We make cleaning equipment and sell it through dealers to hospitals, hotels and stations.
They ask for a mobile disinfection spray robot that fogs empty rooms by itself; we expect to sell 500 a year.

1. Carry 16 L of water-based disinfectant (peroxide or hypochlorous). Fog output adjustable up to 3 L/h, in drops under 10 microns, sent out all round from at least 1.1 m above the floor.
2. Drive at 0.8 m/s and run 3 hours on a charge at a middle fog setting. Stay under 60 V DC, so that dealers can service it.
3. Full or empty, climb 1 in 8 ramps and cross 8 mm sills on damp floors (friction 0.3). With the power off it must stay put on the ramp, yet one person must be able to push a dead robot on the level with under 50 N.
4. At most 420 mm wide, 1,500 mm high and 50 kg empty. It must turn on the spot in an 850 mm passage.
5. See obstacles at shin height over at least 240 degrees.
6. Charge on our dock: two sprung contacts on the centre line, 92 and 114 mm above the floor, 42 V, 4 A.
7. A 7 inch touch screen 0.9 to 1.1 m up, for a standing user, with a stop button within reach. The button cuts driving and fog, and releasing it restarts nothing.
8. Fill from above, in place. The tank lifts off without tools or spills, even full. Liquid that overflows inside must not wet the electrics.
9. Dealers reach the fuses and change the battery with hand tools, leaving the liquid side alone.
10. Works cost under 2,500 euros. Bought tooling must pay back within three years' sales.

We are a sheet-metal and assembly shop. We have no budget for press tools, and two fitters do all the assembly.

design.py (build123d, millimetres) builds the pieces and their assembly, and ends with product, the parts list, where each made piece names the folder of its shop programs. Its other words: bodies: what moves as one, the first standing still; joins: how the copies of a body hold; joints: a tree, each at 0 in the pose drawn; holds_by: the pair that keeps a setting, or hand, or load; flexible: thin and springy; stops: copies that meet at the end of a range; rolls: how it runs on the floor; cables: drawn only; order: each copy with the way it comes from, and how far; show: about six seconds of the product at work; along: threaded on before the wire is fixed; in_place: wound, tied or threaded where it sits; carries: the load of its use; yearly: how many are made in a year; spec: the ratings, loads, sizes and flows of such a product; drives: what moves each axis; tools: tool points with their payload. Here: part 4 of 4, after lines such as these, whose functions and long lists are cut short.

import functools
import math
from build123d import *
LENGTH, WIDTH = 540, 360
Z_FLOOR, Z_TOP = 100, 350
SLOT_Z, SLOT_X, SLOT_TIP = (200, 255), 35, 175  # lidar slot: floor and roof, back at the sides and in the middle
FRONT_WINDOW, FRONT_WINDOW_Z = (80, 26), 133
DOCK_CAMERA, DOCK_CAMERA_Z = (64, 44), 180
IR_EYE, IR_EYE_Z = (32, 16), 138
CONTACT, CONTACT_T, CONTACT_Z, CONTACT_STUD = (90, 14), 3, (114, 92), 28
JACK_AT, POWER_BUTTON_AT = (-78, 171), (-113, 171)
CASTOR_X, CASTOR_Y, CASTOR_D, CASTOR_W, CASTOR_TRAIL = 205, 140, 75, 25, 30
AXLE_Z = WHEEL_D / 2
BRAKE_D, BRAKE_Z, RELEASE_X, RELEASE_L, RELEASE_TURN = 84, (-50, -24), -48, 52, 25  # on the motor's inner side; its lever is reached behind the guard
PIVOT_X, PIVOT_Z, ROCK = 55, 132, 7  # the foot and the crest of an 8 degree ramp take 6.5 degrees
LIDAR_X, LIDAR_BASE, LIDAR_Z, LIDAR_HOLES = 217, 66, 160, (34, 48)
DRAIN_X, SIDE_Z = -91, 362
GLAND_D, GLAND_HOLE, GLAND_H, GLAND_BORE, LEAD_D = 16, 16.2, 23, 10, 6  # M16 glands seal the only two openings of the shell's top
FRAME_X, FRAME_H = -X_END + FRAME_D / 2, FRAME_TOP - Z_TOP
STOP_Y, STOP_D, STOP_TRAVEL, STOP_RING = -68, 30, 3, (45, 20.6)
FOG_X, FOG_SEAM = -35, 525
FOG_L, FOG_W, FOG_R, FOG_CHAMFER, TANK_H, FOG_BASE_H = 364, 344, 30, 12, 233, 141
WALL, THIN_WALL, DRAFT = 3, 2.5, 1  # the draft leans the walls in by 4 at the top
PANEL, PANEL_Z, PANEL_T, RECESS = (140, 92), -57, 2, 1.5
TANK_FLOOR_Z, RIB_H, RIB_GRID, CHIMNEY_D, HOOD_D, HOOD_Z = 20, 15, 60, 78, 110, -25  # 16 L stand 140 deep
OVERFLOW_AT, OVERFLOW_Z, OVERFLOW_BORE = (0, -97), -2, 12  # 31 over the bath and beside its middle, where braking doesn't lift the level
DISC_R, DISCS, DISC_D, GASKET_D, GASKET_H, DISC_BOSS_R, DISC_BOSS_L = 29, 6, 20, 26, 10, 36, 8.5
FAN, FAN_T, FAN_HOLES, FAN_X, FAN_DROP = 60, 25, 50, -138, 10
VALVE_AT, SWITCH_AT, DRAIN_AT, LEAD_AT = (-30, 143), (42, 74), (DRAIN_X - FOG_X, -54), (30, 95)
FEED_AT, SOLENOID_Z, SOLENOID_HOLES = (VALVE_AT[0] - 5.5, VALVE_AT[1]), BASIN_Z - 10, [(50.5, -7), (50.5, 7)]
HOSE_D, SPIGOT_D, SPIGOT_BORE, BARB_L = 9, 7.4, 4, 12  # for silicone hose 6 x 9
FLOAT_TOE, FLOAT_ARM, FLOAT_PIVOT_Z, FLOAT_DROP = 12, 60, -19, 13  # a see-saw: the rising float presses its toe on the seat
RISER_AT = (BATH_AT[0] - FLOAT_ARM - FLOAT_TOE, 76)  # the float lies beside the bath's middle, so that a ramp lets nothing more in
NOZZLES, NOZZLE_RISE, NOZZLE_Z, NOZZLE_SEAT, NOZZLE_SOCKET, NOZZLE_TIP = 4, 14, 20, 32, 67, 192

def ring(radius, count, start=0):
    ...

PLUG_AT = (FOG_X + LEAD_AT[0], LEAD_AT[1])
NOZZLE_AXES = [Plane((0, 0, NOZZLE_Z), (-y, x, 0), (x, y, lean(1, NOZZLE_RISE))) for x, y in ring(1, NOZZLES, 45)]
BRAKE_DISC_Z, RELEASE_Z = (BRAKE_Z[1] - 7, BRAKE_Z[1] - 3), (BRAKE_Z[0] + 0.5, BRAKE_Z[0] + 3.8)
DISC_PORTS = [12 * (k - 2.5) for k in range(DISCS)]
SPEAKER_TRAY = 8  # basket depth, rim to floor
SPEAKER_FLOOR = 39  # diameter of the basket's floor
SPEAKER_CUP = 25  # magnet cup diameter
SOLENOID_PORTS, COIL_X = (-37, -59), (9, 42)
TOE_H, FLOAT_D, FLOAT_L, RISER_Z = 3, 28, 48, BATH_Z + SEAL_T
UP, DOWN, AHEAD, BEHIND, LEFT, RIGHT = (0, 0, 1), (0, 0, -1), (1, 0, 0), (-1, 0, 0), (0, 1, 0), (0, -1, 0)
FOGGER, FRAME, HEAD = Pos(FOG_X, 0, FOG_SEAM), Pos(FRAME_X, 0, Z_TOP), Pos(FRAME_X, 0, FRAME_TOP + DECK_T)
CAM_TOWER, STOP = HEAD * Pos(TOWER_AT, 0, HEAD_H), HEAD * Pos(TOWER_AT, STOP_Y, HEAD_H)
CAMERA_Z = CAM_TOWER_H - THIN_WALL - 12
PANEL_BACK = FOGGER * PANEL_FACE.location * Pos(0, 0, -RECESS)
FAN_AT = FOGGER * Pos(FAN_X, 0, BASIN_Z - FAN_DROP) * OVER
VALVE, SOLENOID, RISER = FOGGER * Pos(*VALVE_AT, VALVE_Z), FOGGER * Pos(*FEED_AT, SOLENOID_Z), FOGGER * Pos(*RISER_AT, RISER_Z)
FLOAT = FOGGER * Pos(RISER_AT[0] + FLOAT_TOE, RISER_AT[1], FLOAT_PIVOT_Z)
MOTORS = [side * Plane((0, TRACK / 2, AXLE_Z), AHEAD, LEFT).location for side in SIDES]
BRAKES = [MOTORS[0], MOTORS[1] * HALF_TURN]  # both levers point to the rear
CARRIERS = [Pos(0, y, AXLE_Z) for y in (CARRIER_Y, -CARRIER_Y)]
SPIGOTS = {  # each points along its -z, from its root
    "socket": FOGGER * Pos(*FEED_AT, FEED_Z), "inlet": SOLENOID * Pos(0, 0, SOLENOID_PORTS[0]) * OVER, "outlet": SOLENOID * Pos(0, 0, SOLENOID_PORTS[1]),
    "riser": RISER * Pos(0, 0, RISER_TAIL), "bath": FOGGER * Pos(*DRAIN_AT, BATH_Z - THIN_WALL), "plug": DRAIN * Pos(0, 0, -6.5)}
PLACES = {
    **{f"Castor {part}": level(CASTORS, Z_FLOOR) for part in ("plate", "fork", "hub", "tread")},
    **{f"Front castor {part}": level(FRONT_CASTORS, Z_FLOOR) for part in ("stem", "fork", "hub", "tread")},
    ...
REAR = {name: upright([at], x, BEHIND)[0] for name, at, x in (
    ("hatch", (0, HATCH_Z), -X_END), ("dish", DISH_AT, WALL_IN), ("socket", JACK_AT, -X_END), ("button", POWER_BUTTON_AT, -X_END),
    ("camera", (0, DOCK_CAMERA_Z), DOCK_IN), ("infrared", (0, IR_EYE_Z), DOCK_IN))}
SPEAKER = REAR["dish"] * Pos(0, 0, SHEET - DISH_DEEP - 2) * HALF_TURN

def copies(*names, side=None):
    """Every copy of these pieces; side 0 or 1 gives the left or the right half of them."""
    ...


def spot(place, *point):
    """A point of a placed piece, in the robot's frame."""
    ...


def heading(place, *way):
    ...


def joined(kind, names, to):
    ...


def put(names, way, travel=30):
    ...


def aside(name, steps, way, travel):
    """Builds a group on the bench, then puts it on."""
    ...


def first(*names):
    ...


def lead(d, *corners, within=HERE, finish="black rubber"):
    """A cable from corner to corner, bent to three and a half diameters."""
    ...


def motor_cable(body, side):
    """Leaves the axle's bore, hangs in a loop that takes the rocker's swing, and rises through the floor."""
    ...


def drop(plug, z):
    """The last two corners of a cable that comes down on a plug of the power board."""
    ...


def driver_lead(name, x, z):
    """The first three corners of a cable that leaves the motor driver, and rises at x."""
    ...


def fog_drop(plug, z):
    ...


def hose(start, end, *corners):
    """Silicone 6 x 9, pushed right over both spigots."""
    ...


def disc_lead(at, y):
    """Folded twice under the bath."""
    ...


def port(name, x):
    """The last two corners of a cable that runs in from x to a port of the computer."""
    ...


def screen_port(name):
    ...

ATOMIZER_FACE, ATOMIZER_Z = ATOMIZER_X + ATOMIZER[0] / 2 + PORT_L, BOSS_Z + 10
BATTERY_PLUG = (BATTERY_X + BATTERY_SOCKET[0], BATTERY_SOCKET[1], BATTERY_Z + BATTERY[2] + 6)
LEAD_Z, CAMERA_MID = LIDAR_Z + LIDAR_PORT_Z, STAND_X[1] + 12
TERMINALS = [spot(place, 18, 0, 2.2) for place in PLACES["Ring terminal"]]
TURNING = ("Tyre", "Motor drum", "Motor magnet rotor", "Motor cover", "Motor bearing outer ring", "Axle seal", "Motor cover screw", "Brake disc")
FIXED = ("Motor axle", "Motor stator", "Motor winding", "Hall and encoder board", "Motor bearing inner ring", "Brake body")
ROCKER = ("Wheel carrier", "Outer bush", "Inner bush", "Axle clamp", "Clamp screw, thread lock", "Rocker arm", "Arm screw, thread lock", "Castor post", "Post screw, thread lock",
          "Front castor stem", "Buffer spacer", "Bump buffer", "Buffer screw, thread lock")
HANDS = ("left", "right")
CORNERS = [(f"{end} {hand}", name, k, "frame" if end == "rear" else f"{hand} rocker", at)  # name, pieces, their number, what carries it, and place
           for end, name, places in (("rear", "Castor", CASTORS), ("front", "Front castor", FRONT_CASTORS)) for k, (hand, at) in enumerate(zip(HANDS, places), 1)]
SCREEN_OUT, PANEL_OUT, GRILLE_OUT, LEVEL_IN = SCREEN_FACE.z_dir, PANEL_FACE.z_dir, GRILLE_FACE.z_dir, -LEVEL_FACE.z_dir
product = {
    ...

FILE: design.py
    "bodies": {
        "frame": ["Floor plate-1"],
        **{f"{hand} rocker": copies(*ROCKER, *FIXED, side=k) for k, hand in enumerate(HANDS)},
        **{f"{hand} wheel": copies(*TURNING, side=k) for k, hand in enumerate(HANDS)},
        **{f"{hand} brake lever": [f"Brake lever-{k}"] for k, hand in enumerate(HANDS, 1)},
        **{f"{corner} fork": [f"{name} fork-{k}"] for corner, name, k, *_ in CORNERS},
        **{f"{corner} castor": [f"{name} hub-{k}", f"{name} tread-{k}"] for corner, name, k, *_ in CORNERS},
        "lidar": ["Lidar head-1"],
        "fan": ["Fan rotor-1"],
        "knob": ["Potentiometer shaft-1", "Fog knob-1"],
        "float": ["Valve float-1"],
        "stop button": ["Stop button head-1"],
    },
    "joins": [
        # TIG corner seams, ground flush before coating
        *joined("weld", ("Shell top", "Slot floor", "Slot roof", "Slot back"), "Shell wall-1"),
        ["Slot roof-1", "Shell top-1", "weld"], *joined("weld", ("Slot floor", "Slot roof"), "Slot back-1"),
        *[[face, other, "weld"] for face in copies("Frame face") for other in copies("Frame band", "Window liner", "Frame sill")],
        *joined("weld", ["Head cheek"], "Head hood-1"),
        # Self-clinching nuts, studs and standoffs
        *joined("press", ("Castor nut", "Floor nut", "Door nut"), "Floor plate-1"),
        *[[nut, f"Wheel arch-{k + 1}", "press"] for k in (0, 1) for nut in copies("Arch nut", side=k)],
        *joined("press", ["Strap nut"], "Battery door-1"),
        *joined("press", ["Shell nut"], "Shell wall-1"),
        *joined("press", ("Top nut", "Hatch nut", "Wall stud"), "Shell top-1"),
        *joined("press", ("Deck side nut", "Fogger nut"), "Deck-1"),
        *joined("press", ("Frame side nut", "Frame top nut"), "Frame band-1"),
        *joined("press", ["Hood nut"], "Head hood-1"),
        *joined("press", ["Camera tower insert"], "Camera tower-1"),  # melted in with a hot tip
        *joined("press", ["Tray standoff"], "Board tray-1"),
        *[[stud, f"Charging contact-{k + 1}", "press"] for k in (0, 1) for stud in copies("Contact stud", side=k)],
        # Split bushes in H7 seats
        *[[bush, f"Wheel carrier-{k + 1}", "press"] for k in (0, 1) for bush in copies("Outer bush", "Inner bush", side=k)],
        # Adhesive tape
        *joined("glue", ["Battery pad"], "Battery-1"), ["Speaker gasket-1", "Speaker dish-1", "glue"], ["Screen glass-1", "Head hood-1", "glue"], ["Stop button ring-1", "Head hood-1", "glue"],
        *joined("glue", ("Camera window", "Aerial"), "Camera tower-1"), ["Control panel-1", "Fogger base-1", "glue"],
        # Methacrylate adhesive, which fills gaps of up to 3
        ["Tank floor-1", "Tank-1", "glue"],
        # Solvent cement
        *joined("glue", ("Level window", "Rear trim"), "Tank-1"),
        *joined("glue", ("Pipe foot", "Nozzle hub"), "Mist pipe-1"), *joined("glue", ["Nozzle socket"], "Nozzle hub-1"),
        *[[nozzle, socket, "glue"] for nozzle, socket in zip(copies("Nozzle"), copies("Nozzle socket"))],
        # The foam ring is stretched round the basin's lip; the O-ring is stretched into its groove and squeezed in the chimney
        ["Tank seal-1", "Basin-1", "press"], ["Pipe seal-1", "Pipe foot-1", "press"], ["Pipe seal-1", "Tank floor-1", "press"], ["Seat seal-1", "Basin-1", "press"],
        # What the user takes off; the tank is filled in place, and its valve shuts when it is lifted
        ["Fog knob-1", "Potentiometer shaft-1", "press"], ["Air grille-1", "Fogger base-1", "snap"], ["Air filter-1", "Air grille-1", "press"], ["Strainer-1", "Tank valve-1", "press"],
        ["Tank-1", "Fogger base-1", "rests"], *joined("rests", ("Tank cover", "Pipe foot"), "Tank-1"),
    ],
    "joints": [
        *[{"name": f"{hand} rocker", "type": "hinge", "on": "frame", "moves": f"{hand} rocker", "at": spot(CARRIERS[k], PIVOT_X, 0, PIVOT_Z - AXLE_Z), "axis": LEFT, "range": [-ROCK, ROCK]}
          for k, hand in enumerate(HANDS)],
        *[{"name": f"{hand} wheel", "type": "hinge", "on": f"{hand} rocker", "moves": f"{hand} wheel", "at": spot(MOTORS[k], 0, 0, 0), "axis": LEFT} for k, hand in enumerate(HANDS)],
        *[{"name": f"{hand} brake release", "type": "hinge", "on": f"{hand} rocker", "moves": f"{hand} brake lever", "at": spot(BRAKES[k], RELEASE_X, 0, RELEASE_Z[0]), "axis": RIGHT,
           "range": [0, RELEASE_TURN], "holds_by": [f"Brake body-{k + 1}", f"Brake lever-{k + 1}"]} for k, hand in enumerate(HANDS)],  # pressed down, its cam goes over centre
        *[{"name": f"{corner} swivel", "type": "hinge", "on": on, "moves": f"{corner} fork", "at": [*at, Z_FLOOR], "axis": UP} for corner, _, _, on, at in CORNERS],
        *[{"name": f"{corner} castor", "type": "hinge", "on": f"{corner} fork", "moves": f"{corner} castor", "at": [x - CASTOR_TRAIL, y, CASTOR_D / 2], "axis": LEFT}
          for corner, *_, (x, y) in CORNERS],
        {"name": "lidar scan", "type": "hinge", "on": "frame", "moves": "lidar", "at": [LIDAR_X, 0, SLOT_Z[0]], "axis": UP},
        {"name": "fan", "type": "hinge", "on": "frame", "moves": "fan", "at": spot(FAN_AT, 0, 0, 0), "axis": UP},
        {"name": "fog knob", "type": "hinge", "on": "frame", "moves": "knob", "at": spot(PANEL_BACK, 0, 0, 0), "axis": heading(PANEL_BACK, *DOWN), "range": [-150, 150]},
        {"name": "float", "type": "hinge", "on": "frame", "moves": "float", "at": spot(FLOAT, 0, 0, 0), "axis": LEFT, "range": [0, FLOAT_DROP], "holds_by": "load"},  # it sinks with the bath
        {"name": "stop button", "type": "slide", "on": "frame", "moves": "stop button", "at": spot(STOP, 0, 0, 0), "axis": DOWN, "range": [0, STOP_TRAVEL],
         "holds_by": ["Stop button body-1", "Stop button head-1"]},
    ],
    "stops": [{"joint": f"{hand} rocker", "at": at, "between": [buffer, "Floor plate-1"]} for k, hand in enumerate(HANDS) for at, buffer in zip((ROCK, -ROCK), copies("Bump buffer", side=k))],
    "drives": [
        *[{"joint": f"{hand} wheel", "by": [f"Motor stator-{k}", f"Motor magnet rotor-{k}"], "rated": 4, "peak": 10, "speed": 660, "brake": True} for k, hand in enumerate(HANDS, 1)],
        # The torques of lidar and fan are estimates
        {"joint": "lidar scan", "by": ["Lidar base-1", "Lidar head-1"], "rated": 0.01, "peak": 0.02, "speed": 3600},
        {"joint": "fan", "by": ["Fan frame-1", "Fan rotor-1"], "rated": 0.002, "peak": 0.004, "speed": 33600},
    ],
    "tools": [{"on": "Tank floor-1", "at": [FOG_X, 0, FOG_SEAM + TANK_FLOOR_Z], "payload_kg": 16}],  # the liquid, spread over the tank's floor
    "rolls": {"along": AHEAD, "driven_by": "left wheel",  # both wheels drive, and steer by their difference
              "wheels": [*[[f"{hand} wheel", f"Tyre-{k}"] for k, hand in enumerate(HANDS, 1)], *[[f"{corner} castor", f"{name} tread-{k}"] for corner, name, k, *_ in CORNERS]]},
    "carries": [{"on": ["Tank floor-1"], "newtons": 160}],
    # Rails
    #   Battery, 37 V (30 to 42), 25 A fuse on the power board. Dock contacts and charging socket feed it at 42 V, 4 A, through diodes that keep them dead.
    #   Logic, 12 V 3 A, from the power board's converter behind a slow-blow 2 A fuse and the power button: computer, screen and both stop loops.
    #   Run, 12 V 0.15 A, in two loops, each through one of the stop button's closed contacts and a latch of its own. Only a pulse from the computer sets the latches, once it has
    #     seen both drop; the button, the loss of 12 V or a charger in the socket drops both, and a broken lead at least one. The first holds the drives' switch on; the second
    #     enables the motor driver, pulls in the brake relay and passes the fogger's enable line. So either alone ends driving and fog.
    #   Drives, 37 V 15 A, behind four 80 V MOSFETs that rise in 60 ms; their body diodes always take braking current back to the battery.
    #   Brakes, 37 V 0.45 A, 1 A fuse behind that switch and the brake relay.
    #   Fogger, 37 V 4 A, 5 A fuse behind the same switch; the fog board makes 12 V 0.3 A from it. Sensors, 5 V, from the computer's and screen's ports.
    # Loads and inputs
    #   Hub motors, 10 A at peak, with Hall sensors and encoders: motor driver, one cable each; the driver hangs on the computer's CAN bus.
    #   Brake coils and release switches: in the motor cables. The driver's brake outputs, fed by the brake cable, open the brakes once the servos hold, and then halve the volts.
    #     Without Run, or with a flat battery, springs close them: 143 N at the tyres hold the full robot on 8 degrees (84 N), and stop it from 0.8 m/s in 0.2 m.
    #     With both levers pressed down it is pushed by hand, with about 12 N, and the driver won't start. It starts at 0.3 m/s2, and backs only to dock, at 0.2 m/s.
    #   Lidar, depth camera, dock camera, infrared receiver, speaker: computer, one cable each. Ceiling camera and aerials: screen computer.
    #   Voltages of battery, dock contacts, charging socket, drives and both stop loops behind their latches: computer, by the signal cable, which also carries the latches' pulse and the fogger's two lines.
    #   Piezo discs: atomizer driver, switched by the fog board. Fan, solenoid valve, level switch and potentiometer: fog board. Discs, fan and valve are off unless the computer
    #     holds the enable line high. The level switch's upper float shuts the valve; either float stops the discs, and tells the computer, which then calls for service.
    "cables": [
        motor_cable("left rocker", 1),
        motor_cable("right rocker", -1),
        lead(6, BATTERY_PLUG, (*BATTERY_PLUG[:2], 310), *drop("battery", 310), finish="red rubber"),  # long enough to unplug the pack under the floor
        lead(5, *driver_lead("power", -58, 295), *drop("drives", 295), finish="red rubber"),
        lead(4, *driver_lead("brake", -62, 300), *drop("brake", 300)),
        lead(3, *driver_lead("bus", -60, 220), *port("bus", -60)),
        lead(4, (LIDAR_X - LIDAR_BASE / 2 + 4, 0, LEAD_Z), (100, 0, LEAD_Z), *port("lidar", 60)),
        lead(3.5, (CAMERA_MID, FRONT_WINDOW[0] / 2 + 2, FRONT_WINDOW_Z), (CAMERA_MID, 90, FRONT_WINDOW_Z), (215, 90, LEAD_Z), (85, 90, LEAD_Z), *port("camera", 85)),
        lead(4, *drop("computer", 302)[::-1], (-243, 26, 302), *port("power", -243)),
        lead(4, *drop("signals", 305)[::-1], (-62, 30, 305), *port("signals", -62), finish="grey rubber"),
        lead(3, spot(REAR["camera"], 0, 0, -14), (-236, 0, DOCK_CAMERA_Z), (-236, 58, 225), *port("dock camera", -236)),
        lead(2.5, spot(REAR["infrared"], 0, 0, -14), (-229, 0, IR_EYE_Z), (-229, 74, 210), *port("infrared", -229)),
        lead(2, *[spot(SPEAKER, 0, -(SPEAKER_FLOOR + SPEAKER_CUP) / 4, -SPEAKER_TRAY - z) for z in (1.3, 16)], (-236, 90, 205), *port("speaker", -236)),
        lead(2.5, TERMINALS[0], (TERMINALS[0][0], -60, CONTACT_Z[0]), (-237, -82, 125), (-237, -82, 297), *drop("dock", 297), finish="red rubber"),
        lead(2.5, TERMINALS[1], (TERMINALS[1][0], -5, CONTACT_Z[1]), (-249, -12, 116), (-237, -68, 130), (-237, -68, 292), *drop("dock", 292)),
        lead(3.5, spot(REAR["socket"], 0, 0, -16), (-231, *JACK_AT), (-231, -95, 288), *drop("socket", 288)),
        lead(3, spot(REAR["button"], 0, 0, -30), (-226, *POWER_BUTTON_AT), (-226, POWER_BUTTON_AT[0], 288), *drop("button", 288)),
        # The head's three cables pass their gland in one glue-lined shrink sleeve; cables through glands get their plugs once they are threaded
        lead(4.5, *port("head", FRAME_X + 1.2)[::-1], (FRAME_X + 1.2, 2.3, 320), spot(HEAD, 1.2, 2.3, 26), *screen_port("data"), finish="blue rubber"),
        lead(4.5, *drop("head", 310)[::-1], (FRAME_X + 1.2, -2.3, 310), spot(HEAD, 1.2, -2.3, 26), *screen_port("power")),
        lead(3, *drop("stop", 285)[::-1], (FRAME_X - 2.8, -25, 285), (FRAME_X - 2.8, 0, 325), spot(HEAD, -2.8, 0, 45), spot(STOP, 0, 0, -55), spot(STOP, 0, 0, -30), finish="yellow rubber"),
        lead(3, spot(CAM_TOWER, 0, 0, CAMERA_Z - 5), spot(CAM_TOWER, 0, 0, -50), *screen_port("camera")),
        *[lead(1.2, spot(place, 0, 0, -1), spot(place, 0, 0, -30), spot(CAM_TOWER, side * 3.8, side, 10), spot(CAM_TOWER, side * 3.8, side, -25), *screen_port(f"aerial {k}"))
          for k, side, place in zip((2, 1), (-1, 1), PLACES["Aerial"])],
        # The fogger's lead hangs in a drip loop under its gland, and is unplugged at the fog board, under the basin
        lead(LEAD_D, *drop("fogger", 318)[::-1], (-45, 10, 318), (-25, 55, 270), (*PLUG_AT, 270), spot(FOGGER, *LEAD_AT, -92), *[spot(FOGGER, *p) for p in fog_drop("supply", -92)]),
        lead(3.5, *fog_drop("atomizer", -104)[::-1], (56, 52, -104), (20, 52, ATOMIZER_Z), (ATOMIZER_FACE, 52, ATOMIZER_Z), within=FOGGER, finish="red rubber"),
        # What joins the basin to the base has slack for a lift of 180, which clears the base's rim by 50 and lets a hand reach the plugs
        *[disc_lead(at, DISC_PORTS[k]) for at, k in zip(ring(DISC_R, DISCS), (3, 4, 5, 2, 0, 1))],
        lead(2.4, (FAN_X, -FAN / 2, -21), (FAN_X, -148, -21), (-100, -148, -100), (133, -148, -100), *fog_drop("fan", -100), within=FOGGER),
        lead(2.4, (*SWITCH_AT, RISER_Z - 12), (*SWITCH_AT, -108), (55, 88, -108), (155, 88, -108), (155, -28, -108), *fog_drop("level", -108), within=FOGGER),
        lead(2.4, *[(FEED_AT[0] + COIL_X[1] / 2, FEED_AT[1], z) for z in (SOLENOID_Z + SOLENOID_PORTS[1] - 2, -104)], (160, FEED_AT[1], -104), (160, -12, -104), *fog_drop("valve", -104), within=FOGGER),
        lead(2.5, spot(FOGGER.inverse() * PANEL_BACK, 0, 0, -8.5), (150, 0, PANEL_Z), (150, 0, -90), *fog_drop("knob", -90), within=FOGGER),
        # The two feed hoses lift out with the basin; the drain hose has its loop under the deck
        hose("socket", "inlet"),
        hose("outlet", "riser", *[spot(FOGGER, *at, -124) for at in (FEED_AT, RISER_AT)]),
        hose("bath", "plug", *[(x, y, SIDE_Z) for x, y in ((DRAIN_X, DRAIN_AT[1]), (0, DRAIN_AT[1]), (0, -122), (DRAIN_X, -122))]),
    ],
    # Steel pieces are coated once their nuts are pressed and their seams ground, and each cable is laid as its ends go in
    "order": [
        first("Floor plate"),
        put(copies("Castor nut", "Door nut"), UP), put("Floor nut", DOWN),
        *[put([f"Castor {part}-{k}" for part in ("plate", "fork", "hub", "tread")], DOWN) for k in (1, 2)],
        *[{"put": copies(name)[k::2], "path": [[0, 0, -20], [0, side * 20, 0], [0, 0, -80]]} for name in ("Castor washer", "Castor screw, thread lock") for k, side in enumerate((-1, 1))],
        *[step for k, (hand, out, inward) in enumerate(zip(HANDS, (LEFT, RIGHT), (RIGHT, LEFT))) for step in aside(f"{hand} pivot", [
            {"put": [f"Wheel arch-{k + 1}"]}, put(copies("Arch nut", side=k), UP, 60), put([f"Pivot shaft-{k + 1}"], inward, 70), put([f"Shaft screw, thread lock-{k + 1}"], out),
            *aside(f"{hand} carrier", [{"put": [f"Wheel carrier-{k + 1}"]}, put([f"Outer bush-{k + 1}"], out), put([f"Inner bush-{k + 1}"], inward)], inward, 40),
            put([f"Pivot washer-{k + 1}"], inward), put([f"Pivot screw, thread lock-{k + 1}"], inward)], UP, 110)],
        put("Wheel guard", DOWN, 110), put("Arch screw, thread lock", DOWN, 80),
        *[put(copies(*FIXED, *TURNING, "Brake lever", side=k), DOWN, 150) for k in (0, 1)], put("Axle clamp", DOWN), put("Clamp screw, thread lock", DOWN),
        *[step for k, hand in enumerate(HANDS) for step in aside(f"{hand} arm", [
            {"put": [f"Rocker arm-{k + 1}"]}, put(copies("Buffer screw, thread lock", side=k), UP, 40), put(copies("Buffer spacer", side=k), DOWN), put(copies("Bump buffer", side=k), DOWN),
            put([f"Castor post-{k + 1}"], DOWN), put([f"Post screw, thread lock-{k + 1}"], UP)], UP, 80)],
        put("Arm screw, thread lock", UP),
        *[put([f"Front castor {part}-{k}" for part in ("stem", "fork", "hub", "tread")], DOWN) for k in (1, 2)],  # with thread lock
        put("Pillar", UP), put("Pillar screw, thread lock", DOWN),
        put("Motor driver", UP, 150), put("Driver screw", UP), put(copies("Floor grommet")[:2], UP), {"put": copies("Cable tie")[:2], "in_place": "tied"},
        *aside("sensors", [first("Lidar stand"), put(copies("Lidar base", "Lidar head"), UP), put("Lidar screw", DOWN), put("Depth camera", AHEAD), put("Camera screw", BEHIND, 70)], UP, 110),
        put("Bracket screw", UP),
        *aside("tray", [first("Board tray"), put("Tray standoff", DOWN)], UP, 30), put("Tray screw", UP),
        put(copies("Navigation computer", "Power board"), UP), put("Board screw", UP, 40),
        *aside("shell", [
            first("Shell top"), put("Top nut", DOWN), put("Hatch nut", AHEAD), put("Wall stud", BEHIND),
            put("Slot roof", BEHIND, 60), put("Slot back", DOWN, 60), put("Slot floor", DOWN, 60),
            *aside("wall", [first("Shell wall"), put("Shell nut", UP)], AHEAD, 560),
            put("Nose screw", UP), put("Gland ring", UP),
            *[put([f"Gland body-{k}", f"{cable} gland seal-1"], UP) for k, cable in enumerate(("Fogger", "Head"), 1)], put("Gland nut", DOWN, 10),
            *aside("dock", [
                first("Dock plate"),
                *[step for k in (0, 1) for step in aside(f"contact {k + 1}", [{"put": [f"Charging contact-{k + 1}"]}, put(copies("Contact stud", side=k), BEHIND)], BEHIND, 30)],
                put("Back nut", AHEAD), put("Ring terminal", AHEAD), put("Contact nut", AHEAD)], AHEAD, 30),
            put(copies("Dock camera", "Infrared receiver"), AHEAD),
            *aside("speaker", [first("Speaker dish"), put([f"Speaker {part}-1" for part in ("basket", "cone", "gasket", "terminals")], AHEAD)], AHEAD, 30), put("Wall nut", AHEAD),
            put(copies("Charging socket", "Power button"), BEHIND, 40), put(copies("Charging socket nut", "Power button nut"), AHEAD, 40)], UP, 220),
        put("Shell screw", DOWN, 80), put("Hatch", BEHIND), put("Hatch screw", BEHIND),
        put("Deck standoff", UP),
        *aside("deck", [first("Deck"), put("Fogger nut", DOWN), put(copies("Deck side nut", side=0), RIGHT), put(copies("Deck side nut", side=1), LEFT),
                        put("Deck grommet", UP), put("Drain plug", RIGHT), put("Drain plug nut", LEFT), put(["Hose clip-6"], LEFT)], UP, 40),
        put("Deck screw", UP),
        *aside("frame", [
            first("Frame band"), put("Frame top nut", DOWN), put(copies("Frame side nut", side=0), RIGHT), put(copies("Frame side nut", side=1), LEFT),
            put(["Frame face-1"], BEHIND), put("Frame sill", AHEAD, 40), put("Window liner", AHEAD, 40), put(["Frame face-2"], AHEAD), put(["Cable grommet-1"], DOWN, 40)], UP, 40),
        put(["Gusset-1"], LEFT), put(["Gusset-2"], RIGHT), put(copies("Gusset screw, thread lock", side=0), LEFT), put(copies("Gusset screw, thread lock", side=1), RIGHT),
        *aside("head plate", [first("Head plate"), put("Head grommet", UP)], UP, 30), put("Head screw", UP),
        *aside("head", [
            first("Head hood"), put("Hood nut", UP, 8), put(["Head cheek-1"], RIGHT), put(["Head cheek-2"], LEFT), put(["Cable grommet-2"], UP),
            *aside("camera tower", [first("Camera tower"), put("Camera tower insert", DOWN), put("Camera window", UP), put("Aerial", DOWN, 60), put("Ceiling camera", DOWN, 60), put("Ceiling camera screw", DOWN, 60)], UP, 30),
            put("Camera tower screw", DOWN, 120), put("Stop button ring", UP), put(copies("Stop button body", "Stop button head"), UP, 40), put("Stop button nut", DOWN, 120),
            *aside("screen", [first("Screen glass", "Screen module"), put("Screen computer", -SCREEN_OUT), put("Screen screw", -SCREEN_OUT)], SCREEN_OUT, 30)], UP, 30),
        put("Hood screw", DOWN),
        *aside("fogger base", [
            first("Fogger base"), put(copies("Atomizer driver", "Fog board"), UP, 140), put("Fogger board screw", UP, 140),
            *aside("control panel", [first("Control panel"), put(copies("Potentiometer body", "Potentiometer shaft"), -PANEL_OUT), put("Potentiometer nut", PANEL_OUT), put("Fog knob", PANEL_OUT)], PANEL_OUT, 30),
            *aside("grille", [first("Air grille"), put("Air filter", -GRILLE_OUT)], GRILLE_OUT, 30)], UP, 60),
        put("Foot sleeve", UP, 160), put("Fogger screw", UP, 160), put(["Floor grommet-3"], UP, 160), {"put": ["Cable tie-3"], "in_place": "tied"},
        *aside("basin", [
            first("Basin"), *[put([f"Piezo disc-{k + 1}", f"Disc gasket-{k + 1}"], DOWN) for k in range(DISCS)], put("Disc clamp", DOWN), put("Disc clamp screw", DOWN),
            put(copies("Fan frame", "Fan rotor"), DOWN, 70), put("Fan screw", DOWN, 70), put("Level switch seal", UP, 80), put("Level switch", UP, 90), put("Level switch nut", DOWN),
            put("Splash baffle", UP), put("Baffle screw", UP), put("Float valve seal", UP, 80), put(copies("Float valve", "Valve float"), UP, 100), put("Float valve nut", DOWN),
            put("Seat seal", UP), put([f"Hose clip-{k}" for k in (1, 4, 5)], DOWN),
            *aside("solenoid", [first("Solenoid valve"), put(["Hose clip-2"], UP), put(["Hose clip-3"], DOWN)], DOWN, 80), put("Solenoid screw", DOWN, 80)], UP, 140),
        put("Basin screw", UP), put("Tank seal", UP),
        *aside("tank", [
            first("Tank"), put("Level window", LEVEL_IN), put("Rear trim", UP),
            *aside("tank floor", [first("Tank floor"), put("Tank valve seal", UP), put(copies("Tank valve", "Valve poppet"), UP, 50), put("Tank valve nut", DOWN),
                                  put("Strainer", UP)], DOWN, 240)], UP, 80),
        put("Tank cover", UP),
        *aside("mist pipe", [first("Pipe foot"), put("Pipe seal", DOWN), put("Mist pipe", UP), put("Nozzle hub", UP),
                             *[put([f"{part}-{k}"], axis.z_dir, 45) for k, axis in enumerate(NOZZLE_AXES, 1) for part in ("Nozzle socket", "Nozzle")]], UP, 40),
        *aside("battery door", [
            first("Battery door"), put("Strap nut", DOWN),
            *aside("battery", [first("Battery"), put(["Battery pad-1"], DOWN), put(["Battery pad-2"], UP)], UP, 30), put("Battery strap", UP, 100), put("Strap screw", UP)], DOWN, 90),
        put("Door screw", DOWN),
    ],
    "show": [
        {"move": {"fog knob": 140, "float": FLOAT_DROP, "fan": 720, "lidar scan": 360}, "seconds": 1},
        {"move": {"left wheel": 540, "right wheel": 540, "fan": 2880, "lidar scan": 1440, "float": 0}, "seconds": 2},
        {"move": {**{f"{corner} swivel": 180 for corner, *_ in CORNERS}, "fan": 4320, "lidar scan": 2160}, "seconds": 1},
        {"move": {"left wheel": 0, "right wheel": 0, "fog knob": -140, "fan": 6480, "lidar scan": 3240}, "seconds": 2},
        {"move": {"stop button": STOP_TRAVEL}, "seconds": 0.3},
        {"move": {f"{hand} brake release": RELEASE_TURN for hand in HANDS}, "seconds": 0.4},
    ],
    # 120 W is the mean at a middle fog setting; full fog while driving takes 180 W, for a little over 2 hours
    "spec": {"size": [None, WIDTH, 1325], "grams": 43000, "volts": 37, "watts": 120, "run_hours": 3,
             "flows": [{"of": "air", "bar": 0.001, "in": spot(FAN_AT, 0, 22, -2), "out": spot(PLACES["Nozzle"][0], 0, 0, NOZZLE_TIP - NOZZLE_SEAT - 5), "bore": 10},
                       {"of": "water", "bar": 0.015, "in": spot(VALVE, 0, 0, 30), "out": spot(SPIGOTS["socket"], 0, 0, 2 - BARB_L), "bore": 2.5},
                       {"of": "water", "bar": 0.02, "in": spot(SPIGOTS["riser"], 0, 0, 2 - BARB_L), "out": spot(RISER, -10, -5, 30), "open": {"float": FLOAT_DROP}, "shut": {"float": 0}, "bore": 2},
                       {"of": "water", "bar": 0.001, "in": spot(FOGGER, *OVERFLOW_AT, OVERFLOW_Z - 2), "out": spot(FOGGER, *OVERFLOW_AT, WALL - FOG_BASE_H), "bore": 8}]},
}
